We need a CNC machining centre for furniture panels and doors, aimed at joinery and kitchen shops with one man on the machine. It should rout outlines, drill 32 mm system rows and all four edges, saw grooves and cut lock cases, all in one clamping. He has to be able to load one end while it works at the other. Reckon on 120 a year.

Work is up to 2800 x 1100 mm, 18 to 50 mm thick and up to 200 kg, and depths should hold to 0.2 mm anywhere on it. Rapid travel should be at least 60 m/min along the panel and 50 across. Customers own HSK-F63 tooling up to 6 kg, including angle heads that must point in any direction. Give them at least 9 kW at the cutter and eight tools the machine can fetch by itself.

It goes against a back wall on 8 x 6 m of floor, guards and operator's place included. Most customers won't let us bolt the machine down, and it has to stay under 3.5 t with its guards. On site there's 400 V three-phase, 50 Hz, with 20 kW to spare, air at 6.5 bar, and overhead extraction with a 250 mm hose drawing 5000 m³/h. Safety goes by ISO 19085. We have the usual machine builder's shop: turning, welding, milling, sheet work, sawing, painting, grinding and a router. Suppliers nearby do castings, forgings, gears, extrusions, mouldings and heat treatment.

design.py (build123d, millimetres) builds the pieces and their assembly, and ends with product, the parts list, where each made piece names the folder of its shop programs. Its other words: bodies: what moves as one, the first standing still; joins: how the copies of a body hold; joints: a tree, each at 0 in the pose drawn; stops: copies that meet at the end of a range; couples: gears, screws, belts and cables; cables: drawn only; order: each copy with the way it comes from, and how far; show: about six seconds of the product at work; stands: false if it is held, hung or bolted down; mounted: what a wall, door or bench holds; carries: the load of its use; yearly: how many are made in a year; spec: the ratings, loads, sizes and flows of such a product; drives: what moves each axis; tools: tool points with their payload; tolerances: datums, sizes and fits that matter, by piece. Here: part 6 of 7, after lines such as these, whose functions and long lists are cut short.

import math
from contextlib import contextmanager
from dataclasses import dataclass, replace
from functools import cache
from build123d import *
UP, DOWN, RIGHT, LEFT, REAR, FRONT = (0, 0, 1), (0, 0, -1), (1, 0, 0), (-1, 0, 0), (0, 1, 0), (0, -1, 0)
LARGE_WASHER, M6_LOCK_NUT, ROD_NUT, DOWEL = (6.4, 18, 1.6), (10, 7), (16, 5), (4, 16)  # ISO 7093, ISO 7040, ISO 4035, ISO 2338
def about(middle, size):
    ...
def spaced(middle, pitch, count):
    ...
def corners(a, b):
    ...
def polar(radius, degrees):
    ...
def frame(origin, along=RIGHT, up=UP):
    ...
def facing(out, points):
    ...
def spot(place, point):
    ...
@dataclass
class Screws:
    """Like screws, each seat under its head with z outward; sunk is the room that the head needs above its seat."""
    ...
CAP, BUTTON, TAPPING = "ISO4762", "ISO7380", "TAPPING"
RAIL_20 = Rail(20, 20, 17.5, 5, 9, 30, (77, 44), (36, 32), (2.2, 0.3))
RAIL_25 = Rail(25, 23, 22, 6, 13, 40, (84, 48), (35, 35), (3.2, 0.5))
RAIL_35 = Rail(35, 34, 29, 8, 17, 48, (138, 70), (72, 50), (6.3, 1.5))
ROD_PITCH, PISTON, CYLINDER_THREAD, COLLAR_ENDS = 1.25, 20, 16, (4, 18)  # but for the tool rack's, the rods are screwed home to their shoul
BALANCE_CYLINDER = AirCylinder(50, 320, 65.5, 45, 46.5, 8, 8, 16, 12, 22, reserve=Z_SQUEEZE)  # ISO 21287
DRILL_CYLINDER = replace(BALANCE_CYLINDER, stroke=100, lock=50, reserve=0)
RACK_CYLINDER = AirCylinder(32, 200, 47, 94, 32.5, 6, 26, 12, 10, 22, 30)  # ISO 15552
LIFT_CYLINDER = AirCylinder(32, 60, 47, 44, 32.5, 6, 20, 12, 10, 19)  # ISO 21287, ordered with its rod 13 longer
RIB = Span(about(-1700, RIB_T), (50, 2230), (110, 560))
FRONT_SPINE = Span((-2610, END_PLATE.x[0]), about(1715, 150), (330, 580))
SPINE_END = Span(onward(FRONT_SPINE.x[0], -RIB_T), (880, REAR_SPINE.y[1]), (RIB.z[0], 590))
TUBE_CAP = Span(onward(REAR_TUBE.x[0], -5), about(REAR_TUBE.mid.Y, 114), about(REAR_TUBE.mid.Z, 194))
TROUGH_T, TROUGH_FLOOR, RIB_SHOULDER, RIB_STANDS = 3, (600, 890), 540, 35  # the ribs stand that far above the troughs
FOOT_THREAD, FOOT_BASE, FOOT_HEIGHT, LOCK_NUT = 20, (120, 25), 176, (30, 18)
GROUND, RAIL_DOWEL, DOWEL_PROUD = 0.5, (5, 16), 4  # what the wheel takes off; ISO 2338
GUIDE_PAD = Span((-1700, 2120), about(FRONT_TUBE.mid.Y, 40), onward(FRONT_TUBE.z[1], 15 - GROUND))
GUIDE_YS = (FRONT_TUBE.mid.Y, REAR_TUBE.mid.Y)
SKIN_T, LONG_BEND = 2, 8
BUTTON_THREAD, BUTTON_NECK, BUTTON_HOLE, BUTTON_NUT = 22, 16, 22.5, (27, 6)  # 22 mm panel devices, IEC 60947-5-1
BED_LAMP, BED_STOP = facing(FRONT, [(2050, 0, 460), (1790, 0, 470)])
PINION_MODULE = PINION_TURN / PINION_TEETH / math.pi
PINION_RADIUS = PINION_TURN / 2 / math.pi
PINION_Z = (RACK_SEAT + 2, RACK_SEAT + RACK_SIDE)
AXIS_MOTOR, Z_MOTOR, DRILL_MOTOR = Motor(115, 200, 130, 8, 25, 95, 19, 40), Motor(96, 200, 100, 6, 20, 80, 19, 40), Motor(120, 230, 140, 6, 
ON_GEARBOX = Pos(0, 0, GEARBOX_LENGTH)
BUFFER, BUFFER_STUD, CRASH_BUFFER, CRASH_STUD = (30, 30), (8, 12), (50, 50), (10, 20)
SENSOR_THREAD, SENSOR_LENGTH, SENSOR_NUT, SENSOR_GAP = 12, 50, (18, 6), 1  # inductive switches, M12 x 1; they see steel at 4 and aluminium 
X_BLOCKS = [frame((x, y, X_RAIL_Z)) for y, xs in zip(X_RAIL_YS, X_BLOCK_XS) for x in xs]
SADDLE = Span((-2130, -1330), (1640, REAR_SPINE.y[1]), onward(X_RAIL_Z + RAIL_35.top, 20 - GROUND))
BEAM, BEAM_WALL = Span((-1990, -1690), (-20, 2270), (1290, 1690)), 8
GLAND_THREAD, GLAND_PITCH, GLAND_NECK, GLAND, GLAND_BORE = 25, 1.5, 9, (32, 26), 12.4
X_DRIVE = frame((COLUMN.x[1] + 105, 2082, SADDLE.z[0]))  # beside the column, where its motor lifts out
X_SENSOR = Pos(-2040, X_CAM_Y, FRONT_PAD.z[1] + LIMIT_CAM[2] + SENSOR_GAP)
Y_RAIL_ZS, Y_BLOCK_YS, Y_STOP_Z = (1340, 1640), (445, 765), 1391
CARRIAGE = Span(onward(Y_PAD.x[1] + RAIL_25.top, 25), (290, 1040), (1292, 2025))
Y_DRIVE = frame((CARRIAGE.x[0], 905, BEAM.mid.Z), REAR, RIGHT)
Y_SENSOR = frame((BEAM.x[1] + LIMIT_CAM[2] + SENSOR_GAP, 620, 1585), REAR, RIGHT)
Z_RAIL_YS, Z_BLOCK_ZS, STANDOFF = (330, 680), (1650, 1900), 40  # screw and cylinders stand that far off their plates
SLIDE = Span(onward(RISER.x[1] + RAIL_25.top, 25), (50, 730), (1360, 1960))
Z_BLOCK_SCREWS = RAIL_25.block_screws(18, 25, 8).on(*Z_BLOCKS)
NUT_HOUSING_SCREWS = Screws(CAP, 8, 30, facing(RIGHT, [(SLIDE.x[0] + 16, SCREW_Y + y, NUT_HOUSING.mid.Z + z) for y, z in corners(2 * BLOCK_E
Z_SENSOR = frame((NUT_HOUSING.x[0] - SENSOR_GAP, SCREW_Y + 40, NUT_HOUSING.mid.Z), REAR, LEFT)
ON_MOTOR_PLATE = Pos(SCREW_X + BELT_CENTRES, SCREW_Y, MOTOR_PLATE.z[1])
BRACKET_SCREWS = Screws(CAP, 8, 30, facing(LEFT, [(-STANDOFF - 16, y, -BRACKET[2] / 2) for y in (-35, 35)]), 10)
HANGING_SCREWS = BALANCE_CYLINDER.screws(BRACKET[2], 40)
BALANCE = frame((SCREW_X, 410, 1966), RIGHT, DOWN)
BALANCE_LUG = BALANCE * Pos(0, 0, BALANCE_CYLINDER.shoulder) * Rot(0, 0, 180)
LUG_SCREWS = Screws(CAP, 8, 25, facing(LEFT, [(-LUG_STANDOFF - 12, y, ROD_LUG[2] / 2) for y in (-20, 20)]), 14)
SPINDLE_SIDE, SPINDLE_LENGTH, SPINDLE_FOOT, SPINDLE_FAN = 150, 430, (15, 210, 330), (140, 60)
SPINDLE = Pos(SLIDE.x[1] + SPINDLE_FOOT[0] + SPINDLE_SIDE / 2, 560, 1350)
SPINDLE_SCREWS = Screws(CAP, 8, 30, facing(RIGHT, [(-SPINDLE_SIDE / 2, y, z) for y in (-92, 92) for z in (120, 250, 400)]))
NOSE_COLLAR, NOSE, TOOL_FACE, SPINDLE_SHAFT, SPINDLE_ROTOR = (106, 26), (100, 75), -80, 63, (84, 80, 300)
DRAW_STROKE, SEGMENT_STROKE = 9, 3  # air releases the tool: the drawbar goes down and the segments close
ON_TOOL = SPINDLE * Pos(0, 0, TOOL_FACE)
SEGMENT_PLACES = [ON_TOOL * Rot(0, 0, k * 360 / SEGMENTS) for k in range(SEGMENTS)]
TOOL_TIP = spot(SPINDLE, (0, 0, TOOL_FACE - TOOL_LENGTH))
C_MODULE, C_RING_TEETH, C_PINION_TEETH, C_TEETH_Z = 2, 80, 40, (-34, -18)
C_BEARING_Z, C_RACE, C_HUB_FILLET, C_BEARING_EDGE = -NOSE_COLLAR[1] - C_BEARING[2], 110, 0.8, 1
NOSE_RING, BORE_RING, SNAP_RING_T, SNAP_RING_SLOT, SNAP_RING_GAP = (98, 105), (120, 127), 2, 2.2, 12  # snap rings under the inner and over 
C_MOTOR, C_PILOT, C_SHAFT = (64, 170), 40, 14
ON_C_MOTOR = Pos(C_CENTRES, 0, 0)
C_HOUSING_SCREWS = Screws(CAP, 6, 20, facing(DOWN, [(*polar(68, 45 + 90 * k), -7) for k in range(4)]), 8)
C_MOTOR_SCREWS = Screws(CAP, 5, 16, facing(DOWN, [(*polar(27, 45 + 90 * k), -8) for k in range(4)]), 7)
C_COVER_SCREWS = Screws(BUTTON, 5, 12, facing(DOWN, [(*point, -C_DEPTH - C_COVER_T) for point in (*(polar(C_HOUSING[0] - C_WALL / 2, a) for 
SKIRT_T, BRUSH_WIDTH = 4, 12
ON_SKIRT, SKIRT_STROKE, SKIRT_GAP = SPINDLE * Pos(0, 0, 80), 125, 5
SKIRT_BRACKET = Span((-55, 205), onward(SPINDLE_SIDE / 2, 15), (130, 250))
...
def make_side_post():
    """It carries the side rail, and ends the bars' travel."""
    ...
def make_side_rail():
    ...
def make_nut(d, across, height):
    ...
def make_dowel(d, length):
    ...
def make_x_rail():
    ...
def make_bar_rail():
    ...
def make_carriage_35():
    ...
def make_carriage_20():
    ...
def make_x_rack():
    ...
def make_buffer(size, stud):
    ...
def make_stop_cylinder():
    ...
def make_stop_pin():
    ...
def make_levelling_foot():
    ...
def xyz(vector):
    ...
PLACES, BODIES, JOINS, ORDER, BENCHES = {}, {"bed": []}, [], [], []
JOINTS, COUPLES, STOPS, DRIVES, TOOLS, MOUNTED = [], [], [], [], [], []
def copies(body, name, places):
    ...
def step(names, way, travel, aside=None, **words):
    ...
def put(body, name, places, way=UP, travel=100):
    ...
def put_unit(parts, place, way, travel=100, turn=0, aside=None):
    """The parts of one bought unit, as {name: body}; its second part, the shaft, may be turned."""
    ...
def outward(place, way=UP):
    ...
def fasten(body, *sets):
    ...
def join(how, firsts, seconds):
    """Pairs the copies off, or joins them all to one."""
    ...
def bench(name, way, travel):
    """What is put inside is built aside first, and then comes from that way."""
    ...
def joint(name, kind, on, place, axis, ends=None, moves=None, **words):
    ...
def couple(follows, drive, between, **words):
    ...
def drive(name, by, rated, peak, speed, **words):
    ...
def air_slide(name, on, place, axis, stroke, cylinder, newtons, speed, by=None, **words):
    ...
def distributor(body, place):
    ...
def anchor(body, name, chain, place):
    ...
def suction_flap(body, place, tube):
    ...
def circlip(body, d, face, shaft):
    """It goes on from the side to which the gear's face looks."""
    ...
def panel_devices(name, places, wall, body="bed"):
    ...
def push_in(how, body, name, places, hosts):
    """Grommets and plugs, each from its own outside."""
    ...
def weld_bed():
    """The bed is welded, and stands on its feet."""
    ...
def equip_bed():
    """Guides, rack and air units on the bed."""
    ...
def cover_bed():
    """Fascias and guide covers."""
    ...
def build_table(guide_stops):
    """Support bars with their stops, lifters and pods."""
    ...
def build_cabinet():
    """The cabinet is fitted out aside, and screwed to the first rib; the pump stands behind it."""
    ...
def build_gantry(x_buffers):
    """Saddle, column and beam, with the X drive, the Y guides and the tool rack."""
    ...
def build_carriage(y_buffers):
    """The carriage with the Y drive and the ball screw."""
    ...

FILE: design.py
def build_slide():
    """The slide with the spindle and its positioner."""
    with bench("slide", RIGHT, 200):
        put("slide", "Slide plate", SLIDE.place)
        put("slide", "Cylinder bracket", DRILL_LIFT, RIGHT)
        put("slide", "Short rail", DRILL_RAILS, RIGHT)
        fasten("slide", BRACKET_SCREWS.on(DRILL_LIFT), DRILL_RAIL_SCREWS.on(*DRILL_RAILS))
        put("drill block", "Carriage 20", DRILL_BLOCKS, DOWN, 400)
    fasten("slide", Z_BLOCK_SCREWS, NUT_HOUSING_SCREWS, LUG_SCREWS.on(BALANCE_LUG))
    put("slide", "Z chain arm", Z_ARM.place, RIGHT, 300)
    fasten("slide", Z_ARM_SCREWS)
    distributor("slide", SLIDE_GREASE)
    with bench("spindle", RIGHT, 400):
        spindle = copies("slide", "Electrospindle", SPINDLE) + copies("spindle", "Spindle shaft", SPINDLE)
        drawbar, segments = copies("spindle", "Drawbar", ON_TOOL), copies("spindle", "Clamping segment", SEGMENT_PLACES)
        step(spindle + drawbar + segments, UP, 100)
        with bench("positioner", DOWN, 750):
            put("slide", "Positioner housing", SPINDLE)
            c_motor = put_unit({"Positioner motor": "slide", "Positioner motor shaft": "positioner pinion"}, SPINDLE * ON_C_MOTOR, UP, turn=180 / C_PINION_TEETH)
            fasten("slide", C_MOTOR_SCREWS.on(SPINDLE * ON_C_MOTOR))
            c_pinion = put("positioner pinion", "Positioner pinion", SPINDLE * ON_C_MOTOR * Rot(0, 0, 180 / C_PINION_TEETH), DOWN)
            circlip("positioner pinion", C_SHAFT, SPINDLE * ON_C_MOTOR * frame((0, 0, C_TEETH_Z[0]), RIGHT, DOWN), c_motor[1])
        fasten("slide", C_HOUSING_SCREWS.on(SPINDLE))
        with bench("positioner ring", DOWN, 200):
            c_ring = put("positioner", "Positioner ring", SPINDLE)
            join("press", put_unit({"Ring bearing inner": "slide", "Ring bearing outer": "positioner"}, SPINDLE * Pos(0, 0, C_BEARING_Z), UP), spindle[:1] + c_ring)
            join("snap", put("positioner", "Bore snap ring", SPINDLE * Pos(0, 0, -NOSE_COLLAR[1]), UP, 20), c_ring)
        join("snap", put("slide", "Nose snap ring", SPINDLE * Pos(0, 0, C_BEARING_Z - SNAP_RING_T), DOWN, 60), spindle[:1])
        put("slide", "Positioner cover", SPINDLE, DOWN, 150)
        fasten("slide", C_COVER_SCREWS.on(SPINDLE))
        released = {drawbar[0]: [0, 0, -DRAW_STROKE], **{segment: xyz(outward(place, LEFT) * SEGMENT_STROKE) for segment, place in zip(segments, SEGMENT_PLACES)}}
        holder, cutter = put_unit({"Tool holder": "spindle", "Router cutter": "spindle"}, ON_TOOL, DOWN, 150, aside=released)  # with air on the tool release
    fasten("slide", SPINDLE_SCREWS.on(SPINDLE))
    put("slide", "Skirt bracket", SPINDLE * SKIRT_BRACKET.place, REAR)
    fasten("slide", SKIRT_BRACKET_SCREWS.on(SPINDLE))
    skirt_cylinder = put_unit({"Skirt cylinder": "slide", "Skirt yoke": "skirt"}, ON_YOKE, REAR)
    fasten("slide", SKIRT_CYLINDER_SCREWS.on(ON_YOKE))
    with bench("skirt", DOWN, 290):
        put("skirt", "Spindle skirt plate", ON_SKIRT)
        suction_flap("skirt", FLAPS[0], "Short suction tube")
    fasten("skirt", YOKE_SCREWS.on(ON_YOKE))
    put("skirt", "Spindle brush", ON_SKIRT, DOWN, 290)
    fasten("skirt", SPINDLE_BRUSH_SCREWS.on(ON_SKIRT))
    air_slide("skirt", "slide", ON_YOKE, DOWN, SKIRT_STROKE, skirt_cylinder, 360, 300)
    join("clamp", [holder], spindle[1:])  # the segments draw the taper in with 11 kN, until the flange lies on the shaft's face; HSK-F drives by that friction, without keys
    joint("spindle", "hinge", "slide", SPINDLE, UP)
    joint("positioner", "hinge", "slide", SPINDLE, UP, (-180, 180))
    joint("positioner pinion", "hinge", "slide", SPINDLE * ON_C_MOTOR, UP)
    couple("positioner pinion", "positioner", c_pinion + c_ring, ratio=-C_RING_TEETH / C_PINION_TEETH)
    drive("spindle", spindle, 8.8, 11, 144000)
    drive("positioner", c_motor, 48, 100, 180)
    TOOLS.append({"on": cutter, "at": xyz(TOOL_TIP), "payload_kg": 6})


def meshing(k):
    """The turn at which a wheel of the train meshes with its driver, its speed over the motor's, and the meshes that lie before it."""
    at, teeth, driver = TRAIN[k]
    if driver is None:
        return 0, 1, 0
    ((x, y), driver_teeth, _), (phase, speed, meshes) = TRAIN[driver], meshing(driver)
    bearing = math.degrees(math.atan2(at[1] - y, at[0] - x))
    return (bearing + 180 + 180 / teeth - (phase - bearing) * driver_teeth / teeth) % (360 / teeth), -speed * driver_teeth / teeth, meshes + 1


def build_drill_block():
    """The drill block with its gear train, cartridges and skirt."""
    (phases, speeds, meshes), wheels = zip(*map(meshing, range(len(TRAIN)))), ["drill rotor", *(f"drill wheel {k}" for k in range(1, len(TRAIN)))]
    stations = [DRILL * Pos(*at, 0) * Rot(0, 0, phase) for (at, _, _), phase in zip(TRAIN, phases)]
    with bench("drill block", RIGHT, 600):
        housing = put("drill block", "Drill housing", DRILL)
        push_in("press", "drill block", "Dowel", [DRILL * dowel * Pos(0, 0, -DOWEL[1]) for dowel in COVER_DOWELS], housing)
        put("drill block", "Drill back plate", BACK_PLATE.place, LEFT)
        skirt = put("drill block", "Drill skirt plate", DRILL, DOWN)
        suction_flap("drill block", FLAPS[1], "Suction tube")
        fasten("drill block", DRILL_SCREWS.on(DRILL), DRILL_SKIRT_SCREWS.on(DRILL))
        push_in("snap", "drill block", "Skirt grommet", [DRILL * Pos(*LOOM_SPOT, 0)], skirt)
        shafts, gears = [], []
        for k, station in enumerate(stations[1:len(BIT_SPOTS) + 1], 1):
            sleeve, shaft, quill = put_unit({"Drill sleeve": "drill block", "Drill shaft": wheels[k], "Drill quill": f"quill {k}"}, station, DOWN, 120)
            put(f"quill {k}", "Right hand bit" if speeds[k] < 0 else "Left hand bit", station * Pos(0, 0, QUILL_END) * Rot(180, 0, 0), DOWN, 30)
            air_slide(f"quill {k}", wheels[k], station, DOWN, BIT_DROP, [sleeve, quill], 160, 250, [shaft, quill])
            shafts.append(shaft)
        for k, (phase, (at, angle, _)) in enumerate(zip(phases[-len(HEADS):], HEADS), 1):
            wheel, head, cross, place = wheels[len(BIT_SPOTS) + k], f"cross head {k}", f"cross shaft {k}", DRILL * Pos(*at, 0) * Rot(0, 0, angle)
            saw = k == len(HEADS)
            names = ("Saw head shaft", "Saw head", "Saw arbor") if saw else ("Cross head shaft", "Cross head", "Cross shaft")
            with bench(head, DOWN, 160):
                sleeve, shaft, case, arbor = put_unit({"Cross head sleeve": "drill block", **dict(zip(names, (wheel, head, cross)))}, place, DOWN, turn=phase - angle)
                if saw:
                    put(cross, "Saw blade", place * SAW_SEAT, REAR, 30)
                    put(cross, "Saw flange", place * SAW_SEAT * Pos(0, 0, SAW_T), REAR, 10)
                    fasten(cross, Screws(CAP, DRILL_SHAFT, 20, [place * SAW_SEAT * Pos(0, 0, SAW_T + SAW_FLANGE[1])]))
                else:
                    for bit, outlet in zip(("Right hand bit", "Left hand bit"), OUTLETS if speeds[len(BIT_SPOTS) + k] > 0 else OUTLETS[::-1]):
                        put(cross, bit, place * outlet, outward(place * outlet), 30)
            air_slide(head, "drill block", place, DOWN, BIT_DROP, [sleeve, case], 160, 250)
            joint(cross, "hinge", head, place * Pos(0, 0, SAW_Z if saw else CROSS_Z), outward(place, RIGHT))
            couple(cross, wheel, [arbor, shaft], ratio=-2 if saw else 2, unit=True)  # the saw turns the way that tightens its screw
            shafts.append(shaft)
        put("drill block", "Cartridge nut", [station * Pos(0, 0, DRILL_FLOOR) for station in stations[1:]], UP, 40)
        for k, (_, teeth, _) in enumerate(TRAIN[1:], 1):
            gears += put(wheels[k], "Drill gear" if teeth == DRILL_TEETH else "Cross head gear", stations[k], UP, 30)
            circlip(wheels[k], DRILL_SHAFT, stations[k] * Pos(0, 0, DRILL_GEAR_Z[1]), shafts[k - 1])
        with bench("drill motor", UP, 60):
            join("glue", put("drill block", "Drill cover", DRILL), housing)  # flange sealant, which keeps the grease in
            put("drill block", "Grease nipple", DRILL * ON_NIPPLE, UP, 15)
            drill_motor = put_unit({"Drill motor": "drill block", "Drill motor rotor": wheels[0]}, DRILL * ON_DRILL_MOTOR, UP)
            fasten("drill block", DRILL_MOTOR.screws.on(DRILL * ON_DRILL_MOTOR))
            gears[:0] = put(wheels[0], "Drill pinion", stations[0], DOWN, 30)
            circlip(wheels[0], DRILL_MOTOR.shaft, stations[0] * frame((0, 0, DRILL_GEAR_Z[0]), RIGHT, DOWN), drill_motor[1])
        put("drill block", "Drill brush", DRILL, DOWN, 150)
        fasten("drill block", DRILL_COVER_SCREWS.on(DRILL), DRILL_BRUSH_SCREWS.on(DRILL))
        drill_cylinder = put_unit({"Drill cylinder": "slide", "Drill cylinder rod": "drill block"}, DRILL_LIFT, UP, 40)
    fasten("drill block", DRILL_BLOCK_SCREWS)
    fasten("slide", HANGING_SCREWS.on(DRILL_LIFT))
    air_slide("drill block", "slide", DRILL_BLOCKS[0], DOWN, DRILL_CYLINDER.stroke, drill_cylinder, 1050, 200, brake=True)  # the rod lock holds its 600 N when the air fails
    drive("drill rotor", drill_motor, 5.7, 12, 17100)
    for k in sorted(range(len(TRAIN)), key=meshes.__getitem__):
        _, teeth, driver = TRAIN[k]
        joint(wheels[k], "hinge", "drill block", stations[k], UP)
        if k:
            couple(wheels[k], wheels[driver], [gears[k], gears[driver]], ratio=-TRAIN[driver][1] / teeth)


def build_hood():
    """The hood, with its window, curtain, plenum and side box, comes down over the head."""
    with bench("hood", UP, 1400):
        roof = put("carriage", "Hood roof", ROOF.place)
        plenum = put("carriage", "Plenum", PLENUM.place, DOWN)
        for x, way in zip(PLENUM.x, (LEFT, RIGHT)):
            join("weld", put("carriage", "Plenum end", PLENUM.moved(x=x + way[0] * HOOD_T / 2), way), plenum)
        join("weld", put("carriage", "Suction sleeve", [Pos(*at, PLENUM.z[0] - SUCTION_SLEEVE[1]) for at in SUCTION_SPOTS], DOWN), plenum)
        walls = put("carriage", "Hood front", HOOD.place, FRONT, 450) + put("carriage", "Hood back", HOOD.place, DOWN, 800)
        spigot = put("carriage", "Duct spigot", Pos(*SPIGOT_AT, ROOF.z[1]))
        post = put("carriage", "Cable post", POST.place)
        join("weld", put("carriage", "Chain bearer", CHAIN_BEARER.place, REAR), post)
        join("weld", plenum + walls + spigot + post, roof)
        join("weld", put("carriage", "Hood cheek", CHEEKS, LEFT) + walls[:1], walls + walls[1:])
        sill = put("carriage", "Hood sill", SILL.place, DOWN)
        join("weld", walls + put("carriage", "Hood rim", RIM.place, DOWN), sill)
        push_in("press", "carriage", "Post plug", [POST.moved(z=POST.z[1])], post)
        push_in("snap", "carriage", "Roof grommet", [Pos(*port, ROOF.z[1]) for port in ROOF_PORTS], roof)
        push_in("snap", "carriage", "Wall grommet", facing(RIGHT, [(HOOD.x[1], *port) for port in BOX_PORTS]), walls[1:])
        put("carriage", "Hood curtain", HOOD_CURTAIN.place, DOWN)
        put("carriage", "Hood curtain strip", HOOD_CURTAIN.place, DOWN, 350)
        put("carriage", "Window", WINDOW.place, FRONT)
        put("carriage", "Large washer", [seat * Pos(0, 0, -LARGE_WASHER[2]) for seat in WINDOW_SCREWS.seats], FRONT, 10)
        put("carriage", "Hood grip", HOOD_GRIP, LEFT)
        put("carriage", "Hood hatch", HATCH.place, REAR)
        anchor("carriage", "Z chain", Z_CHAIN, Z_ANCHOR)
        put("carriage", "Laser pointer", ON_RIM, RIGHT)
        put("carriage", "Laser nut", ON_RIM * Pos(0, 0, -HOOD_PLATE - LASER_NUT[1]), LEFT, 20)
        put("carriage", "Valve island", HEAD_VALVES, RIGHT)
        with bench("valve board", RIGHT, 50):
            put("carriage", "Valve board", ON_BOARD)
            put("carriage", "Board spacer", [ON_BOARD * Pos(x, y, -BOARD_SPACER[1]) for x, y in corners(*BOARD_HOLES)], LEFT)
        fasten("carriage", RIM_SCREWS, WINDOW_SCREWS, HEAD_VALVE_SCREWS, BOARD_SCREWS.on(ON_BOARD), GRIP_SCREWS.on(HOOD_GRIP), HATCH_SCREWS)
        nuts = copies("carriage", "Lock nut M6", [frame((seat.position.X, HOOD.y[0] + HOOD_WALL, seat.position.Z), RIGHT, REAR) for seat in WINDOW_SCREWS.seats])
        step(nuts, REAR, 0, path=[[0, 150, 0], [-100, 0, 0], [0, 0, -1200]])  # from below, through the rim
        with bench("side box", RIGHT, 150):
            join("weld", put("carriage", "Side box", SIDE_BOX.place), put("carriage", "Side box cap", BOX_CAP.place))
        fasten("carriage", SIDE_BOX_SCREWS)
    fasten("carriage", CHEEK_SCREWS)
    step(copies("slide", "Z chain", Z_TOW), UP, 0, in_place="threaded")
    fasten("slide", Z_CHAIN.screws.on(Z_TOW))
    with bench("head duct", UP, 100):
        head_duct = put("carriage", "Head duct", HERE)
        clamps = put("carriage", "Duct clamp", Pos(*SPIGOT_AT, ROOF.z[1] + 1.5 * DUCT_LAP), DOWN, 40) + put("carriage", "Duct clamp", DUCT_JOINT * Pos(0, 0, -DUCT_LAP / 2), REAR, 40)
    coupler = put("carriage", "Duct spigot", DUCT_JOINT * Pos(0, 0, -DUCT_LAP), REAR)
    with bench("shop duct", REAR, 100):
        shop_duct = put("carriage", "Shop duct", HERE)
        clamps += put("carriage", "Duct clamp", DUCT_JOINT * Pos(0, 0, DUCT_LAP / 2), FRONT, 40)
    for ring, hose, tube in zip(clamps, head_duct * 2 + shop_duct, spigot + coupler * 2):
        join("clamp", [ring, tube], [hose])


def cover_beam():
    """Beam covers and curtain."""
    put("gantry", "Cover spacer", [seat * Pos(0, 0, -SKIN_T - COVER_SPACER[1]) for seat in SPACER_SCREWS.seats], FRONT)
    with bench("beam covers", LEFT, 500):
        put("gantry", "Beam curtain", BEAM_CURTAIN.place)
        put("gantry", "Beam curtain strip", BEAM_CURTAIN.place)
        put("gantry", "Beam nose cover", NOSE_COVER.place)
        put("gantry", "Beam side cover", SIDE_COVER.place, LEFT)
        fasten("gantry", BEAM_CURTAIN_SCREWS)
    fasten("gantry", NOSE_SCREWS, SIDE_SCREWS, SPACER_SCREWS)


def lay_guards():
    """On site: mats, pedals and fences."""
    mats = put("bed", "Middle mat", HERE) + put("bed", "Outer mat", [Pos(x, 0, 0) for x in about(0, 2 * MAT_EDGE - OUTER_MAT)])
    MOUNTED.extend(mats + put("bed", "Mat divider", [Pos(x, 0, 0) for x in about(0, MIDDLE_MAT + DIVIDER)]) + put("bed", "Mat trim", TRIMS))
    for place, under in zip(PEDALS, mats[1:]):
        join("rests", put_unit({"Pedal guard": "bed", "Pedal": "bed"}, place, UP)[:1], [under])
    for k, place in enumerate(FENCE_POSTS):
        with bench(f"fence post {k + 1}", UP, 100):
            MOUNTED.extend(put("bed", "Fence foot", place))
            post = put("bed", "Fence post", place)
            join("weld", post, MOUNTED[-1:])
            push_in("press", "bed", "Fence plug", [place * Pos(0, 0, FENCE_HEIGHT)], post)
            push_in("crimp", "bed", "Rivet nut", [place * seat for seat in RIVET_SEATS], post)
    for bay, place in FENCE_PANELS:
        put("bed", "Fence panel" if bay == FENCE_BAYS[1] else "Narrow fence panel", place, outward(place, RIGHT))
        fasten("bed", tab_screws(about(0, bay - 2 * TAB_OFFSET)).on(place))


def build_console():
    """The wheeled console with its computer, screen and buttons."""
    with bench("console", FRONT, 500):
        cross_tube = put("bed", "Console cross tube", CONSOLE * CROSS_TUBE.place)
        pedestal = put("bed", "Console pedestal", CONSOLE * ON_PEDESTAL)
        runners = put("bed", "Console runner", [CONSOLE * BASE_TUBE.moved(y=y) for y in BASE_YS], DOWN)
        join("weld", runners + pedestal, cross_tube)
        put("bed", "Cable gland", CONSOLE * ON_PEDESTAL * CONDUIT_PORT, outward(CONSOLE * ON_PEDESTAL * CONDUIT_PORT), 20)
        for place, out in ((CONSOLE * Pos(x, y, BASE_TUBE.z[0]), out) for x, out in zip(CASTOR_XS, (LEFT, RIGHT)) for y in BASE_YS):
            MOUNTED.extend(put_unit({"Castor fork": "bed", "Castor wheel": "bed"}, place, DOWN, 30)[1:])
            step(copies("bed", "Castor nut", place * Pos(0, 0, BASE_WALL)), UP, 0, path=[[0, 0, CASTOR_STEM[1]], xyz(outward(CONSOLE, out) * 80)])
        push_in("press", "bed", "Runner plug", [CONSOLE * frame((x, y, BASE_TUBE.mid.Z), UP, out) for x, out in zip(BASE_TUBE.x, (LEFT, RIGHT)) for y in BASE_YS], runners * 2)
        bearer = put("bed", "Console bearer", CONSOLE * DESK_BEARER.place)
        tray = put("bed", "Console tray", CONSOLE * DESK.place)
        join("weld", pedestal, bearer)
        join("weld", bearer + put("bed", "Console tie", [CONSOLE * Pos(x, 0, z) for x, z in TIE_SPOTS[3:]], UP, 200), tray)
        push_in("snap", "bed", "Desk grommet", [CONSOLE * TRAY_PORT], tray)
        put("bed", "Computer", CONSOLE * ON_COMPUTER, UP, 200)
        fasten("bed", COMPUTER_SCREWS.on(CONSOLE))
        with bench("console top", UP, 200):
            top = put("bed", "Console top", CONSOLE * DESK.place)
            arms = put("bed", "Screen arm", [CONSOLE * arm for arm in SCREEN_ARMS])
            join("weld", arms + put("bed", "Console tie", [CONSOLE * Pos(x, 0, z) for x, z in TIE_SPOTS[:3]], DOWN, 350), top)
            join("weld", arms, put("bed", "Screen plate", CONSOLE * ON_ARMS, outward(CONSOLE * ON_ARMS)))
            push_in("press", "bed", "Arm plug", [CONSOLE * arm * Pos(0, 0, ARM_RISE) * Rot(0, -ARM_LEAN, 0) * Pos(0, 0, ARM_LENGTH) for arm in SCREEN_ARMS], arms)
            push_in("snap", "bed", "Desk grommet", [CONSOLE * Pos(*port) for port in DESK_PORTS], top)
            put("bed", "Button plate", CONSOLE * ON_SLOPE, outward(CONSOLE * ON_SLOPE))
            for name, spots in DESK_BUTTONS.items():
                panel_devices(name, [CONSOLE * ON_SLOPE * Pos(*at, OVERLAY[2]) for at in spots], SKIN_T + OVERLAY[2])
            panel_devices("Console stop button", [CONSOLE * DESK_STOP], SKIN_T)
        for side, grip in zip(DESK_SIDES, GRIPS):
            with bench(f"console side {len(PLACES.get('Console side', [])) + 1}", outward(CONSOLE * grip), 100):
                put("bed", "Console side", CONSOLE * side)
                put("bed", "Console grip", CONSOLE * grip, outward(CONSOLE * grip))
                fasten("bed", GRIP_SCREWS.on(CONSOLE * grip))
        put_unit({"Screen": "bed", "Screen glass": "bed"}, CONSOLE * ON_ARMS, outward(CONSOLE * ON_ARMS))
        fasten("bed", DESK_SCREWS.on(CONSOLE), SCREEN_SCREWS.on(CONSOLE * ON_ARMS))
        join("rests", put("bed", "Keyboard", CONSOLE * ON_KEYBOARD) + put("bed", "Mouse", CONSOLE * ON_MOUSE), top)


def build():
    weld_bed()
    x_buffers, guide_stops = equip_bed()
    cover_bed()
    build_table(guide_stops)
    build_cabinet()
    build_carriage(build_gantry(x_buffers))
    build_slide()
    build_drill_block()
    build_hood()
    cover_beam()
    lay_guards()
    build_console()


build()

CLEAR, ROUTING = -150, PANEL.z[1] - GROOVE_DEPTH + 0.5 - TOOL_TIP.Z
BORING = PANEL.z[1] - DOWEL_DEPTH + 1 - (DRILL.position.Z + QUILL_END - BIT[1] + BIT_SOCKET - DRILL_CYLINDER.stroke - BIT_DROP)
LOADING, DOWELLING = ["lifter 3", "lifter 4", "rear stop 4", "rear stop 5", "rear stop 6", "right stop 1", "right stop 2"], [f"quill {k}" for k, (_, y) in enumerate(BIT_SPOTS, 1) if not y]


# ---- Cables, hoses and air lines
# Lines that run together are drawn as one bundle; plugs, push-in fittings, tees, ties and the thin sensor leads are left out
CABLES, ENTRIES, MOTOR_CABLE, AIR, HOSE, EARTH, GREASE = [], [], "#3a3d38 plastic", "#2a62b8 plastic", "#b9bab4 plastic", "#86a82c plastic", "#d9d6c4 plastic"
LANES = [*spaced(-22.5, 15, 7), *spaced(45, 6.5, 5), 67.5]  # across the chains: seven cables, five thin lines, the X motor's cable
BOARD_IN, BOARD_OUT = (spot(ON_BOARD, (0, y, 12)) for y in (PLUG_ROW, -PLUG_ROW))


def run(body, *points, radius=60):
    """A stretch on one body: straight from point to point, round at each corner."""
    points = [Vector(point) for k, point in enumerate(points) if not k or Vector(point) != Vector(points[k - 1])]
    ways = [(b - a).normalized() for a, b in zip(points, points[1:])]
    stations = [(points[0], ways[0])]
    for corner, a, b in zip(points[1:], ways, ways[1:]):
        reach = radius * math.tan(math.radians(a.get_angle(b)) / 2)
        stations += [(corner - a * reach, a), (corner + b * reach, b)]
    stations.append((points[-1], ways[-1]))
    return [waypoint(body, point, way) for k, (point, way) in enumerate(stations) if not k or (point - stations[k - 1][0]).length > 1]


def waypoint(body, point, way):
    return [body, [round(value, 1) + 0.0 for value in Vector(point)], xyz(way)]


def through(body, chain, place, lane):
    """From a chain's far end to its bracket."""
    pins = [spot(place, (x, lane, z)) for x, z in chain.pins()[::-1]]
    links = [((a + b) / 2, (b - a).normalized()) for a, b in zip(pins, pins[1:])]
    turning = [link for before, link, after in zip(links, links[1:], links[2:]) if before[1] != after[1]]
    return [waypoint(body, *station) for station in (links[0], *turning, (spot(place, (10, lane, chain.height / 2)), links[-1][1]))]


def cable(d, *runs, finish="black rubber"):
    stations = [station for stretch in runs for station in stretch]
    CABLES.append({"d": d, "finish": finish, "through": stations})
    for (_, a, _), (_, b, _) in zip(stations, stations[1:]):
        if a[2] == b[2] == LOOM_Z and (a[1] < CABINET.y[1]) != (b[1] < CABINET.y[1]) and CABINET.x[0] < a[0] < CABINET.x[1]:
            ENTRIES.append((a[0], d))  # it passes the cabinet's entry strip

def terminal(name, k=0, shift=0, under=False):
    """The front or the underside of the terminal strip of a unit in the cabinet."""
    _, height, depth = CABINET_UNITS[name][0]
    return spot(CABINET_PLACES[name][k], (shift, 4 - height / 2, depth + 6) if under else (shift, 12 - height / 2, depth + 12))


def lug(place, back=0):
    """The mouth of an earth lug's barrel, or a point that far out along its lead."""
    return spot(place, (EARTH_LUG[3] + back, 0, EARTH_LUG[2] / 2))


def leave(start, *points, radius=60):
    """From a terminal's underside, out through the cabinet's slot."""
    return run("bed", start, (start.X, start.Y, LOOM_Z), (start.X, CABINET.y[1] + 80, LOOM_Z), *points, radius=radius)


def to_gantry(k, start=None, first=()):
    lane, tray = LANES[k], X_TOW.position.Z - 2 * X_CHAIN.radius + X_CHAIN.height / 2
    x, y = -1830 + lane, X_TOW.position.Y - lane
    way = [(x, y, LOOM_Z), (-430, y, LOOM_Z), (-430, y, tray), (-560, y, tray)]
    return (leave(start, (x, 980, LOOM_Z), *way) if start else run("bed", *first, (x, first[-1][1], LOOM_Z), *way)) + through("gantry", X_CHAIN, X_TOW, -lane)


def to_carriage(k, start=None, first=()):
    lane, foot, floor = LANES[k], spot(ON_COLUMN, (10, LANES[k], RISER_CHAIN.height / 2)), Y_TRAY.z[0] + SKIN_T + Y_CHAIN.height / 2
    x = Y_TOW.position.X - lane
    riser = [waypoint("gantry", foot, UP), waypoint("gantry", (foot.X, foot.Y, BEAM.z[1] + 50), UP), waypoint("gantry", (foot.X + 130, foot.Y - 60, BEAM.z[1] + 170), (0.7071, -0.7071, 0))]
    return to_gantry(k, start, first) + riser + run("gantry", (x, 1700, floor), (x, 1080, floor)) + through("carriage", Y_CHAIN, Y_TOW, lane)


def over_roof(k, *points):
    x, y, z = Y_TOW.position.X - LANES[k], 830 + LANES[k] - LANES[0], Y_TOW.position.Z + Y_CHAIN.height / 2
    return run("carriage", (x, Y_TOW.position.Y + 20, z), (x, y, z), (-1600, y, z), *points)


def to_slide(k, start, lane, first=()):
    x, y, z = Z_TOW.position.X - lane, Z_TOW.position.Y - 2 * Z_CHAIN.radius + Z_CHAIN.height / 2, ROOF.z[1] + 12
    corner = (-1100 + lane, 830 + LANES[k] - LANES[0], z)
    return to_carriage(k, start, first) + over_roof(k, (-1380, corner[1], z), corner, (corner[0], 20, z), (x, 20, z), (x, y, z), (x, y, z + 70)) + through("slide", Z_CHAIN, Z_TOW, lane)


def desk(*points):
    return [spot(CONSOLE, point) for point in points]


def socket(place, motor, side=1):
    return spot(place, (20 * side, 0, motor.length + 18))


def to_side_box(k, start, first, shift, *points):
    (x, y), (port_y, port_z) = ROOF_PORTS[1], BOX_PORTS[0]
    top = Y_TOW.position.Z + Y_CHAIN.height / 2
    return to_carriage(k, start, first) + over_roof(k, (x - 150, y + shift, top), (x, y + shift, top), (x, y + shift, port_z + shift), (x, port_y, port_z + shift), (HOOD.x[1] + 90, port_y, port_z + shift), *points)


def wire_cabinet():
    """From the mains to the drives, and the stop circuit."""
    under, behind, breaker = spot(ISOLATOR, (0, -ISOLATOR_BODY[0] / 2, -45)), spot(ISOLATOR, (-ISOLATOR_BODY[0] / 2, 0, -45)), terminal("Main breaker")
    y = SPINE_END.y[0] - 50
    cable(18, run("bed", (-3000, y, 9), (-2820, y, 9), (-2680, y, LOOM_Z), (-2490, y, LOOM_Z), (-2490, under.Y + 40, LOOM_Z), (-2490, under.Y + 40, 400), under - (0, 0, 70), under, radius=68))
    cable(12, run("bed", behind, behind + (0, 70, 0), (breaker.X, behind.Y + 70, breaker.Z), breaker, radius=46))
    for k, (seat, _) in enumerate(SHEET_EARTHS.values()):
        start, corner = terminal("Main breaker", 0, -44 + 12 * k), lug(seat, 55)
        cable(4, run("bed", start, (start.X, corner.Y + 30, start.Z), corner, lug(seat), radius=14), finish=EARTH)
    start = terminal("Main breaker", 0, -15, True)
    cable(6, leave(start, (BED_EARTH.position.X, 980, LOOM_Z), (BED_EARTH.position.X, lug(BED_EARTH).Y, LOOM_Z), lug(BED_EARTH), radius=30), finish=EARTH)
    amplifiers = [*(("Servo drive", k) for k in range(4)), ("Spindle inverter", 0), ("Drill inverter", 0)]
    power = [(10, ("Main breaker", 0, 0), ("Contactor", 0, -15)), (10, ("Contactor", 0, -5), ("Contactor", 1, 15)), (10, ("Contactor", 1, 0), ("Spindle inverter", 0)),
             *((6, ("Main breaker", 0, 35), (load, 0)) for load in ("Pump contactor", "Power supply")), *((6, ("Contactor", 1, -10), load) for load in amplifiers if load[0] != "Spindle inverter")]
    control = [*((4, ("Power supply", 0, 20), load) for load in (("Safety relay", 0), ("Motion controller", 0), ("Servo drive", 2, -25))),
               *((4, ("Motion controller", 0, -30), load) for load in (("Servo drive", 3, 15), ("Spindle inverter", 0, 50), ("Drill inverter", 0, 25), ("Pump contactor", 0, 12), ("Safety relay", 0, 25))),
               *((4, ("Servo drive", k + 1, -15), ("Servo drive", k, 15)) for k in range(3))]
    stopping = [*((4, ("Safety relay", 0, 10), ("Contactor", k, 21)) for k in range(2)), *((4, ("Safety relay", 0, -22), (*load, 25 if load[0] == "Servo drive" else -25)) for load in amplifiers)]
    wiring = power + control + stopping
    for k, (d, source, load) in enumerate(wiring):
        a, b, y = terminal(*source), terminal(*load), 330 - 6 * k
        cable(d, run("bed", a, (a.X, y, a.Z), (b.X, y, b.Z), b, radius=4 * d))
    supply, fan = terminal("Power supply", 0, -20), spot(ON_FAN, (0, 0, FAN[1]))
    cable(4, run("bed", supply, (supply.X, fan.Y, supply.Z), (fan.X + 80, fan.Y, fan.Z), fan, radius=16))


def wire_axes():
    """Through the chains to motors, board and valves."""
    x_socket, y_socket, z_socket = socket(X_DRIVE * ON_GEARBOX, AXIS_MOTOR, -1), socket(Y_DRIVE * ON_GEARBOX, AXIS_MOTOR), socket(ON_MOTOR_PLATE, Z_MOTOR, -1)
    top, (_, y, z) = Y_TOW.position.Z + Y_CHAIN.height / 2, spot(X_TOW, (0, -LANES[12], X_CHAIN.height / 2))
    cable(12, to_gantry(12, terminal("Servo drive", 0, under=True)), run("gantry", (-2090, y, z), (x_socket.X, y, z), (x_socket.X, y, x_socket.Z + 60), x_socket + (0, 0, 60), x_socket, radius=50), finish=MOTOR_CABLE)
    cable(12, to_carriage(5, terminal("Servo drive", 1, under=True)), over_roof(5, (*ROOF_PORTS[0], top), (*ROOF_PORTS[0], 1750), (-1200, y_socket.Y, 1650), (-1200, y_socket.Y, y_socket.Z), y_socket), finish=MOTOR_CABLE)
    cable(12, to_carriage(0, terminal("Servo drive", 2, under=True)), over_roof(0, (z_socket.X, 830, top), (z_socket.X, 650, z_socket.Z + 80), z_socket + (0, 0, 80), z_socket), finish=MOTOR_CABLE)
    c_socket, spindle_socket, drill_socket = spot(SPINDLE * ON_C_MOTOR, (0, 0, C_MOTOR[1] + 16)), spot(SPINDLE, (SPINDLE_SIDE / 2 + 15, -45, 345)), socket(DRILL * ON_DRILL_MOTOR, DRILL_MOTOR, -1)
    cable(10, to_slide(2, terminal("Servo drive", 3, under=True), 0), [waypoint("slide", (c_socket.X + 20, 490, 1650), (0, 0.6, -0.8)), waypoint("slide", c_socket, DOWN)], finish=MOTOR_CABLE)
    cable(16, to_slide(1, terminal("Spindle inverter", under=True), 35), [waypoint("slide", spindle_socket, REAR)], finish=MOTOR_CABLE)
    cable(10, to_slide(3, terminal("Drill inverter", 0, 35, True), -35), run("slide", (-1260, 420, 1770), (-1260, 420, 1580), (-1270, 335, 1580), (-1270, 335, 1625), radius=40),
          run("drill block", (-1270, 335, 1735), (-1270, 335, drill_socket.Z + 64), drill_socket + (0, 0, 64), drill_socket, radius=40), finish=MOTOR_CABLE)
    cable(5, to_gantry(9, terminal("Motion controller", 0, 30, True)), run("gantry", (-2080, 2200, 740), (-2080, X_SENSOR.position.Y + 60, 740), spot(X_SENSOR, (0, 0, 100)), spot(X_SENSOR, (0, 0, SENSOR_LENGTH + 5)), radius=20))
    head_valves = spot(HEAD_VALVES, (0, 12 - VALVE_ISLAND[1] / 2, VALVE_ISLAND[2] + 12))
    air_out, bed_valves = spot(ON_AIR_UNIT, (AIR_UNIT[0] / 2, 65, 40)), spot(BED_VALVES, (0, 12 - VALVE_ISLAND[1] / 2, VALVE_ISLAND[2] + 12))
    cable(10, to_side_box(4, terminal("Motion controller", 0, 10, True), (), 8, (HOOD.x[1] + 90, BOARD_IN.Y, BOARD_IN.Z), BOARD_IN))
    cable(12, to_side_box(6, None, (bed_valves + (100, 0, 0), bed_valves + (100, -100, 0), (bed_valves.X + 100, bed_valves.Y - 100, LOOM_Z)), -8, (-520, BOX_PORTS[0][0], BOX_PORTS[0][1] - 8), (-520, 400, head_valves.Z), head_valves + (0, 100, 0)), finish=AIR)
    cable(8, run("carriage", BOARD_OUT, (-580, BOARD_OUT.Y, BOARD_OUT.Z), (-580, head_valves.Y + 50, head_valves.Z), head_valves + (0, 50, 0), radius=30))
    cable(12, run("bed", air_out, (air_out.X, bed_valves.Y - 100, air_out.Z), bed_valves + (-100, -100, 0), bed_valves + (-100, 0, 0)), finish=AIR)
    air_in, switch = spot(ON_AIR_UNIT, (-35, 65, AIR_UNIT[2])), spot(ON_AIR_UNIT, (35, AIR_UNIT[1] / 2, 40))
    cable(16, run("bed", (-3000, air_in.Y, 8), (-2800, air_in.Y, 8), (-2800, air_in.Y, air_in.Z), air_in), finish=AIR)
    cable(4, run("bed", switch, switch + (0, 0, 40), (switch.X, bed_valves.Y - 60, switch.Z + 40), (-2400, bed_valves.Y - 60, bed_valves.Z + 20), bed_valves + (-70, -60, 0), bed_valves + (-70, 0, 0), radius=20))
    cable(8, leave(terminal("Motion controller", 0, -5, True), (-1930, 980, LOOM_Z), (-1930, 1400, LOOM_Z), (bed_valves.X, 1400, LOOM_Z), (bed_valves.X, 1400, bed_valves.Z), bed_valves, radius=40))
    rack_x = CYLINDER_POST.x[1] + 14
    for k, along in enumerate((14, RACK_CYLINDER.length - 14)):  # the cylinder's ports look to the rear, so that its tubes stay above the thickest panel
        port, outlet, y = spot(RACK_PUSH, (0, RACK_CYLINDER.side / 2, along)), bed_valves + (55 + 15 * k, 0, 0), 1650 - 8 * k
        cable(6, to_gantry(7 + k, None, (outlet, outlet - (0, 130, 0), (outlet.X, outlet.Y - 130, LOOM_Z))),
              run("gantry", (-2040, 2150, 800 + 8 * k), (-2040, y, 895), (rack_x, y, 895), (rack_x, y, port.Z), (rack_x, port.Y + 50, port.Z), port + (0, 50, 0), port, radius=25), finish=AIR)


def lead_to_frames():
    """Earth goes to the carriage, with a branch to the gantry; grease goes to the slide, with a branch to each distributor on its way."""
    top, lane, end = Y_TOW.position.Z + Y_CHAIN.height / 2, Y_TOW.position.X - LANES[11], lug(CARRIAGE_EARTH)
    cable(6, to_carriage(11, terminal("Main breaker", 0, 0, True)), run("carriage", (lane, Y_TOW.position.Y + 20, top), (lane, end.Y, top), (end.X, end.Y, top), end, radius=24), finish=EARTH)
    cable(4, run("gantry", spot(X_TOW, (10, -LANES[11], X_CHAIN.height / 2)), (-2060, 2270, 700), (-2060, lug(GANTRY_EARTH).Y + 60, 700), lug(GANTRY_EARTH, 100), lug(GANTRY_EARTH), radius=14), finish=EARTH)
    outlet, tow, lane = spot(ON_GREASE_PUMP, (-GREASE_PUMP[0] / 2, 70, 45)), spot(X_TOW, (10, -LANES[10], X_CHAIN.height / 2)), Y_TOW.position.X - LANES[10]
    first, inlet = (outlet, outlet + (0, 65, 0), (outlet.X, outlet.Y + 65, LOOM_Z), (outlet.X, tow.Y, LOOM_Z)), spot(SLIDE_GREASE, (0, 0, DISTRIBUTOR[2]))
    cable(6, to_slide(10, None, 18, first), run("slide", (-1313, 420, 1770), (-1313, 420, 1740), (-1420, 420, 1740), (-1420, inlet.Y, inlet.Z), inlet, radius=20), finish=GREASE)
    inlet = spot(GANTRY_GREASE, (-DISTRIBUTOR[0] / 2, 0, 12))
    cable(4, run("gantry", tow, (-1930, tow.Y, tow.Z), (-1930, tow.Y, inlet.Z), (-1930, inlet.Y, inlet.Z), inlet, radius=14), finish=GREASE)
    inlet, x = CARRIAGE_GREASE.position, CARRIAGE.x[0] - 20
    cable(4, run("carriage", (lane, Y_TOW.position.Y + 20, top), (lane, 880, top), (x, 880, top), (x, 880, inlet.Z), (x, inlet.Y, inlet.Z), inlet, radius=14), finish=GREASE)


def pipe_grease():
    """From the distributors to every carriage of X, Y and Z, both pinions and the ball nut. The lightly loaded size 20 carriages are greased for life."""
    def tube(body, *points):
        cable(4, run(body, *points, radius=12), finish=GREASE)

    z, middle, nozzle = SADDLE.z[0] - 5, GANTRY_GREASE.position, PINION_RADIUS + PINION_MODULE + 1
    for block, shift, lane in zip(X_BLOCKS, (-25, 15, 25, -25, 25), (1775, 1765, 1775, 1975, 1965)):
        way, towards = math.copysign(1, block.position.Y - middle.Y), math.copysign(1, middle.X - block.position.X)
        x, side = block.position.X + towards * (RAIL_35.block[0] / 2 - 9), block.position.Y - way * (RAIL_35.block[1] / 2 - 1)
        tube("gantry", (middle.X + shift, middle.Y + way * DISTRIBUTOR[1] / 2, z), (middle.X + shift, lane, z), (x, lane, z), (x, side, z))
    pinion, start = spot(X_DRIVE, (0, 0, sum(PINION_Z) / 2)), spot(GANTRY_GREASE, (DISTRIBUTOR[0] / 2, 0, 20))
    tube("gantry", start, (pinion.X, start.Y, start.Z), (pinion.X, start.Y + 60, pinion.Z), pinion - (0, nozzle, 0))
    outer, inner, pinion = CARRIAGE.x[1] + 18, CARRIAGE.x[0] - 11, spot(Y_DRIVE, (0, 0, sum(PINION_Z) / 2))
    for hole in CARRIAGE_HOLES:
        _, y, z = hole.position
        way = math.copysign(1, y - CARRIAGE_GREASE.position.Y)
        ends = [(inner, Y_BLOCK_YS[way > 0] - way * RAIL_25.block[0] / 2, z)] if z in Y_RAIL_ZS else [(inner, y + 40, z), (pinion.X, y + 100, z), pinion - (0, nozzle, 0)]
        tube("carriage", (outer, y, CARRIAGE_GREASE.position.Z - DISTRIBUTOR[1] / 2), (outer, y, z), (inner, y, z), *ends)
    x, middle = SLIDE.x[1] + 20, SLIDE_GREASE.position
    for port in (seat.position for seat in SLIDE_PORTS):
        way = math.copysign(1, port.Y - middle.Y)
        y, z = port.Y + 6 * way * (port.Z == Z_BLOCK_ZS[0]), middle.Z + {Z_BLOCK_ZS[0]: 12, Z_BLOCK_ZS[1]: 6}.get(port.Z, -10)
        tube("slide", (x, middle.Y + way * DISTRIBUTOR[0] / 2, z), (x, y, z), (x, port.Y, port.Z), port)


def wire_head():
    """In the hood: home switches and laser to the board, and air from the head's valves."""
    (port_y, port_z), wall = BOX_PORTS[0], HOOD.x[1]
    y_shift, z_shift, laser_shift = (plug / 2 for plug in SENSOR_PLUGS)
    for shift, points in ((y_shift, (spot(Y_SENSOR, (0, 0, SENSOR_LENGTH + 5)), spot(Y_SENSOR, (0, 0, SENSOR_LENGTH + 30)), (-1573, 620, 1985), (-1573, 770, 1985), (-1450, 770, 1800))),
                          (z_shift, (spot(Z_SENSOR, (0, 0, SENSOR_LENGTH + 5)), (-1685, Z_SENSOR.position.Y, Z_SENSOR.position.Z), (-1685, 820, Z_SENSOR.position.Z), (-1450, 820, Z_SENSOR.position.Z), (-1300, 790, 1800))),
                          (laser_shift, (spot(ON_RIM, (0, 0, -LASER_THREAD[1])), spot(ON_RIM, (0, 0, -45)), (RIM.x[1] - 45, 800, 1500)))):
        cable(4, run("carriage", *points, (-800, 780, port_z), (-800, port_y + shift, port_z), (wall + 50, port_y + shift, port_z), BOARD_IN + (38, 2 * shift, 0), BOARD_IN + (0, 2 * shift, 0), radius=16))
    (port_y, port_z), outlets = BOX_PORTS[1], spot(HEAD_VALVES, (0, VALVE_ISLAND[1] / 2, 60))
    # The drill block's loom and the slide's bundle each hang in a loop, whose rising leg is longer than half the travel
    loom, hub, low = spot(DRILL, (*LOOM_SPOT, -SKIRT_T)), Vector(-1200, 380, 1800), 1420
    for d, (dy, dz), x, (leg_x, leg_y), body, top, ends in ((18, (-9, -5), -805, (-895, loom.Y), "drill block", 1760, ((loom.X, loom.Y, 1760), loom)), (16, (10, -2), -788, (-850, hub.Y), "slide", hub.Z, (hub,))):
        y, z, radius = port_y + dy, port_z + dz, 3.1 * d
        cable(d, run("carriage", (outlets.X, y, outlets.Z), (outlets.X, y, z), (x, y, z), (x, y, low), (leg_x, leg_y, low), (leg_x, leg_y, low + radius), radius=radius), run(body, (leg_x, leg_y, top - radius), (leg_x, leg_y, top), *ends, radius=radius), finish=AIR)
    cable(10, run("slide", hub, (hub.X, hub.Y, 1540), (hub.X, 450, 1540), (-1370, 450, 1540), (-1370, SPINDLE.position.Y - SPINDLE_SIDE / 2, 1540), radius=30), finish=AIR)  # tool release with taper cleaning, and air seal
    for k, (along, out) in enumerate(((8, DRILL_CYLINDER.side / 2), (DRILL_CYLINDER.length - DRILL_CYLINDER.lock - 8, DRILL_CYLINDER.side / 2 - 1), (DRILL_CYLINDER.length - 37.5, DRILL_CYLINDER.side))):  # down, up, rod lock
        port, x = spot(DRILL_LIFT, (out, 0, along)), -1365 + 7 * k
        cable(6, run("slide", hub, (x, hub.Y - 80, hub.Z + 25), (x, port.Y, port.Z), port, radius=20), finish=AIR)
    for k, z in enumerate((SKIRT_BORE[2], SKIRT_BORE[2] + SKIRT_STROKE + PISTON)):
        port, x = spot(ON_YOKE, (0, SKIRT_CYLINDER[1] / 2, z)), -1225 - 7 * k
        cable(6, run("slide", hub, (x, 470, hub.Z), (x, port.Y + 30, hub.Z), (port.X, port.Y + 30, port.Z), port, radius=20), finish=AIR)
    spindle_flap, drill_flap = (spot(flap, (0, -(FLAP[0] + FLAP_DRIVE[1]) / 2, FLAP_AXIS + FLAP_DRIVE[2] / 2)) for flap in FLAPS)
    cable(4, run("slide", hub, (-1070, 420, hub.Z), (-1070, 420, 1460), (-1105, 420, 1460), (-1105, 420, 1480), radius=14), run("skirt", (-1105, 420, 1610), (-1105, 420, 1630), (spindle_flap.X, spindle_flap.Y, 1630), spindle_flap, radius=14), finish=AIR)
    cable(4, run("drill block", (-1100, loom.Y, 1760), (-1100, drill_flap.Y, 1760), (drill_flap.X, drill_flap.Y, 1760), drill_flap, radius=14), finish=AIR)
    balance_port = spot(BALANCE, (0, BALANCE_CYLINDER.side / 2, BALANCE_CYLINDER.length - 8))  # at the rod's end, so that it lifts
    cable(8, run("carriage", (outlets.X, port_y - 6, outlets.Z), (outlets.X, port_y - 6, port_z + 15), (-800, port_y - 6, port_z + 15), (-800, 20, 1800), (-1350, 20, 1800), (-1470, 20, 1985), (-1535, 300, 1985), (-1590, 358, 1985), (-1590, 358, balance_port.Z + 25), balance_port + (-20, 0, 0), radius=28), finish=AIR)


def wire_cartridges():
    """Under the drill block the loom parts into an air tube with a sensor lead for each cartridge."""
    z, hub, street = -SKIRT_T - 15, LOOM_SPOT[0], (HEADS[0][0][1] + HEADS[1][0][1]) / 2
    for k, ((x, y), _, _) in enumerate(TRAIN[1:]):
        if x and y:
            way = [(hub, y)]
        elif y:
            way = [(hub, street), (64, street), (24, min(y, 4 * DRILL_PITCH))]
        else:
            side = {0: 26, HEADS[0][0][0]: 26}.get(x, 0)
            way = [(hub, street)] * (x < hub - DRILL_PITCH) + [(x + side, street)] + [(x + side, 28)] * (side > 0)
        start = Vector(LOOM_SPOT) + Vector(polar(6, 360 * k / (len(TRAIN) - 1)))
        end = Vector(x, y) + (Vector(way[-1]) - Vector(x, y)).normalized() * SLEEVE[0] / 2
        cable(4, run("drill block", spot(DRILL, (start.X, start.Y, -SKIRT_T)), *(spot(DRILL, (*tuple(at)[:2], z)) for at in (start, *way, end)), radius=14), finish=AIR)


def slack_loop(body, start, bar, reach, y, top, radius):
    """From the bed, level round a bend that rolls with the bar over that much of its range, and up under the bar."""
    (_, lane, z), turn = start[-1], math.copysign(radius, reach)
    bend = bar + reach / 2 + 2.2 * turn
    return run("bed", *start, (bend, lane, z), (bend, y, z), (bend - turn, y, z), radius=radius) + run(body, (bar + turn, y, z), (bar, y, z), (bar, y, top), radius=radius)


def pipe_bar(k, fan):
    """Under a bar its bundle parts into tubes, which pass between the bar's feet and the guide rails."""
    body, x, z = f"bar {k + 1}", BAR_XS[k], (GUIDE_PAD.z[1] + RAIL_20.height + BAR_FOOT.z[0]) / 2
    brake, supply, front_stop, *lifts = (fan.X + shift for shift in spaced(0, 4.2, 5))
    barrel, low, handle, block = x - SIDE_X + STOP_BARREL[0] / 2, BAR.z[0] - STOP_BARREL[1] + 12, (BAR_CAP.y[0] - 6, BAR.z[0] + 4), x + RAIL_20.block[0] / 2

    def tube(*points):
        cable(4, run(body, *points, radius=14), finish=AIR)

    def along(lane):
        return fan + ((lane - fan.X) / 3, 0, 0), (fan.X + (lane - fan.X) / 3, fan.Y, z), (lane, fan.Y - 50, z)

    tube(fan, (fan.X, fan.Y, z), (barrel + 30, STOP_YS[1], z), (barrel + 30, STOP_YS[1], low), (barrel, STOP_YS[1], low))
    tube(*along(front_stop), (front_stop, STOP_YS[0], z), (front_stop, STOP_YS[0], low), (barrel, STOP_YS[0], low))
    tube(*along(supply), (supply, 40, z), (x + 30, handle[0], z), (x + 30, *handle))
    tube((x + 45, *handle), (x + 45, handle[0], z), (brake, 40, z), (brake, GUIDE_YS[1], z), (block, GUIDE_YS[1], z))
    tube((brake, GUIDE_YS[0] - 30, z), (brake, GUIDE_YS[0], z), (block, GUIDE_YS[0], z))
    for lane, height in zip(lifts * (k in LIFTER_BARS), (8, LIFT_CYLINDER.length - 8)):
        for cylinder, start in zip(LIFT_CYLINDERS, (along(lane), [(lane, LIFT_YS[1] + 150, z)])):
            port = spot(BARS[k] * cylinder, (0, LIFT_CYLINDER.side / 2 - 1, height))
            tube(*start, (lane, port.Y + 70, z), (port.X, port.Y + 30, z), port + (0, 30, 0), port)


def pipe_table():
    """Vacuum from the pump through the rear tube and each field's valve to its bars, and air from the bed's valves to bars and side stops."""
    cable(PUMP_HOSE, [waypoint("bed", spot(ON_PUMP, (PUMP[0] / 4, 0, PUMP[2])), UP), waypoint("bed", (TUBE_CAP.x[0] - PUMP_STUB[1], TUBE_CAP.mid.Y, VACUUM_Z), RIGHT)], finish=HOSE)
    cable(10, leave(terminal("Pump contactor", under=True), (-2280, 900, LOOM_Z), (-2430, 900, 275), spot(ON_PUMP, (-160, -55, 275)), radius=40))
    ranges, over_ribs = {entry["name"]: entry.get("range") for entry in JOINTS}, RIB_SHOULDER + 20

    def outlet(x, y):
        return spot(BED_VALVES, (x, VALVE_ISLAND[1] / 2, FRONT_SPINE.y[0] - y))

    for k, x in enumerate(BAR_XS):
        body, left = f"bar {k + 1}", x < 0
        tail = spot(VACUUM_VALVES[not left], ((k % 3 - 1) * (HOSE_D + 2), VACUUM_VALVE[1] / (2 if left else -2), 26))
        cable(HOSE_D, slack_loop(body, [tail], x, ranges[body][left], HOSE_Y, BAR.z[0] - TAIL[2], 3.2 * HOSE_D), finish=HOSE)
        start, fan = outlet(-115 + 14 * k, 1576 + 11.5 * k), Vector(x + 64, 1445, 680)
        cable(11, slack_loop(body, [start, (start.X, start.Y, 625)], fan.X, ranges[body][1], fan.Y, fan.Z, 45), finish=AIR)
        pipe_bar(k, fan)
    for k, (rail, valve, way) in enumerate(zip(SIDE_RAILS, VACUUM_VALVES, (1, -1))):
        start, lead, socket_at = outlet(60 + 20 * k, 1590 + 20 * k), outlet(100 + 20 * k, 1580 + 45 * k), spot(valve, (0, -40 * way, VACUUM_VALVE[2]))
        ports = sorted((spot(rail * seat, (0, way * STOP_BARREL[0] / 2, 12 - STOP_BARREL[1])) for seat in SIDE_STOPS), key=lambda port: port.Y)
        outer, lane, z, low = spot(rail, (-SIDE_POST[0] - 15, 0, 0)).X, spot(rail, (8 - SIDE_POST[0], 0, 0)).X, GUIDE_PAD.z[1] + 15, ports[0].Z
        main = [start, (start.X, start.Y, over_ribs), (outer, start.Y, over_ribs), (outer, 1500, over_ribs), (outer, 1500, z), (outer, 1260, z), (lane, 1220, low)]
        for port, first in zip(ports, (main, [(lane, ports[1].Y + 90, low)])):
            cable(4, run("bed", *first, (lane, port.Y + 55, low), port + (0, 25, 0), port, radius=14), finish=AIR)
        cable(5, run("bed", lead, (lead.X, lead.Y, over_ribs - 10), (socket_at.X, lead.Y, over_ribs - 10), socket_at + (0, 40, 0), socket_at, radius=18))


def wire_floor():
    """Over the floor: mats, pedals, the bed's stop button and lamp."""
    for k, (source, points) in enumerate([*((("Safety relay", 0, 10 * k - 15), ((x, -70, 3), (x, -130, 3), (x, -230, 50), (x, -300, 50), (x, -300, MAT_T))) for k, x in enumerate((-1100, 0, 1100))),
                                          *((("Motion controller", 0, -20 - 12 * k), ((pedal.position.X + 30, -120, 3), spot(pedal, (0, PEDAL[1] / 2 + 90, 20)), spot(pedal, (0, PEDAL[1] / 2, 20)))) for k, pedal in enumerate(PEDALS)),
                                          *((source, ((device.position.X - 90, 70, 3), (device.position.X, 70, 3), (device.position.X, 70, device.position.Z), spot(device, (0, 0, -BUTTON_NECK - 20)))) for source, device in ((("Safety relay", 0, 15), BED_STOP), (("Motion controller", 0, -44), BED_LAMP)))]):
        start, y = terminal(*source, True), 800 + 10 * k
        turn = points[0][0] if points[0][0] > RIB.x[1] else -1500
        cable(6, leave(start, (start.X, y, 3), (turn, y, 3), *([(turn, points[0][1], 3)] if turn != points[0][0] else []), *points, radius=24))


def wire_console():
    """The console's conduit, and the leads inside."""
    port = CONSOLE * ON_PEDESTAL * CONDUIT_PORT
    floor_way = [(x, y, CONDUIT_D / 2) for x, y in ((-2960, 760), (-2960, -900), (-3360, -1150), (-3290, -1480), (-2925, -1520), (-2925, -1900), (-3200, -1920))]
    mouth = Vector(-2440, CABINET.y[1] - 20, LOOM_Z)
    cable(CONDUIT_D, run("bed", mouth, (mouth.X, 760, LOOM_Z), *floor_way, spot(port, (0, 0, 250)), spot(port, (0, 0, GLAND[1])), radius=115), finish="#dcdcd4 plastic")
    computer, rise, stop_back = (ON_COMPUTER.position.X - COMPUTER[0] / 2, 0, DESK.z[0] + 70), CONSOLE * ON_PEDESTAL, spot(DESK_STOP, (0, 0, -BUTTON_NECK - 20))
    for d, shift, start, ends in ((8, 2, terminal("Motion controller", 0, 45), ((30, 2, 1010), (30, 130, 1010), (60, 130, computer[2]), (computer[0], 130, computer[2]))),
                                  (4, -4, terminal("Safety relay", 0, -10), ((60, -4, 1010), stop_back - (0, 0, 90), stop_back))):
        y, end = 230 + 5 * d, mouth + (0, 0, 2 * shift)
        cable(d, run("bed", start, (start.X, y, start.Z), (start.X, y, end.Z), (end.X, y, end.Z), end, radius=4 * d))
        cable(d, run("bed", spot(port, (shift, 0, GLAND[1])), spot(rise, (0, shift, CONDUIT_PORT.position.Z)), spot(rise, (0, shift, PEDESTAL_RISE / 2 + 50)), *desk(*ends), radius=4 * d))
    cable(6, run("bed", *desk((computer[0], -40, computer[2]), (10, -40, computer[2]), (10, 0, 1100), (10, 0, 1300)), spot(CONSOLE * ON_ARMS, (0, -130, -60)), spot(CONSOLE * ON_ARMS, (0, -130, SCREEN_PLATE[2])), radius=25))
    for y, end in ((-58, (KEYBOARD[0] / -2 + ON_KEYBOARD.position.X, -58)), (-50, (MOUSE[0] / -2 + ON_MOUSE.position.X, ON_MOUSE.position.Y))):
        z = DESK_LINE[0][1] + 8
        cable(3, run("bed", *desk((200, y, DESK.z[0] + SKIN_T + COMPUTER[2]), (200, y, z), (215, end[1], z), (*end, z)), radius=10))
    for point in (point for points in DESK_BUTTONS.values() for point in points):
        back, further = (spot(ON_SLOPE * Pos(*point, OVERLAY[2]), (0, 0, -BUTTON_NECK - depth)) for depth in (20, 50))
        reset = point == DESK_BUTTONS["Black button"][2]  # it joins the stop button's cable
        cable(4, run("bed", *desk(back, further, *([stop_back - (0, 0, 60), stop_back] if reset else [(60, back.Y / 4, computer[2]), (computer[0], back.Y / 4, computer[2])])), radius=16))


for lay in (wire_cabinet, wire_axes, lead_to_frames, pipe_grease, wire_head, wire_cartridges, pipe_table, wire_floor, wire_console):
    lay()

if __name__ == "__main__":
    assembly = Compound(children=[
        *[at * make_front_spine() for at in PLACES["Front spine"]],  # Front spine
        *[at * make_rib() for at in PLACES["Rib"]],  # Rib
        *[at * make_rear_spine() for at in PLACES["Rear spine"]],  # Rear spine

        *[at * make_front_tube() for at in PLACES["Front tube"]],  # Front tube
        *[at * make_vacuum_tube() for at in PLACES["Vacuum tube"]],  # Vacuum tube
        *[at * make_end_plate() for at in PLACES["End plate"]],  # End plate
        *[at * make_spine_end() for at in PLACES["Spine end"]],  # Spine end
        *[at * make_tube_cap() for at in PLACES["Tube cap"]],  # Tube cap
        *[at * make_pump_stub() for at in PLACES["Pump stub"]],  # Pump stub
        *[at * make_deck() for at in PLACES["Deck"]],  # Deck
        *[at * make_trough() for at in PLACES["Trough"]],  # Trough
        *[at * make_foot_plate() for at in PLACES["Foot plate"]],  # Foot plate
        *[at * make_front_foot_gusset() for at in PLACES["Front foot gusset"]],  # Front foot gusset
        *[at * make_rear_foot_gusset() for at in PLACES["Rear foot gusset"]],  # Rear foot gusset
        *[at * make_front_pad() for at in PLACES["Front pad"]],  # Front pad
        *[at * make_rear_pad() for at in PLACES["Rear pad"]],  # Rear pad
        *[at * make_x_rack_pad() for at in PLACES["X rack pad"]],  # X rack pad
        *[at * make_x_stop_bar() for at in PLACES["X stop bar"]],  # X stop bar
        *[at * make_guide_pad() for at in PLACES["Guide pad"]],  # Guide pad
        *[at * make_levelling_foot() for at in PLACES["Levelling foot"]],  # Levelling foot
        *[at * make_nut(FOOT_THREAD, *LOCK_NUT) for at in PLACES["Foot nut"]],  # Foot nut
        *[at * make_dowel(*RAIL_DOWEL) for at in PLACES["Rail dowel"]],  # Rail dowel
        *[at * make_x_rail() for at in PLACES["X rail"]],  # X rail
        *[at * make_x_rack() for at in PLACES["X rack"]],  # X rack
        *[at * make_carriage_35() for at in PLACES["Carriage 35"]],  # Carriage 35
        *[at * make_buffer(CRASH_BUFFER, CRASH_STUD) for at in PLACES["Crash buffer"]],  # Crash buffer
        *[at * make_limit_cam() for at in PLACES["Limit cam"]],  # Limit cam
        *[at * make_bar_rail() for at in PLACES["Bar rail"]],  # Bar rail
        *[at * make_carriage_20() for at in PLACES["Clamping carriage"]],  # Clamping carriage
        *[at * make_side_post() for at in PLACES["Side post"]],  # Side post
        *[at * make_side_rail() for at in PLACES["Side rail"]],  # Side rail
        *[at * make_stop_cylinder() for at in PLACES["Stop cylinder"]],  # Stop cylinder
        *[at * make_stop_pin() for at in PLACES["Stop pin"]],  # Stop pin
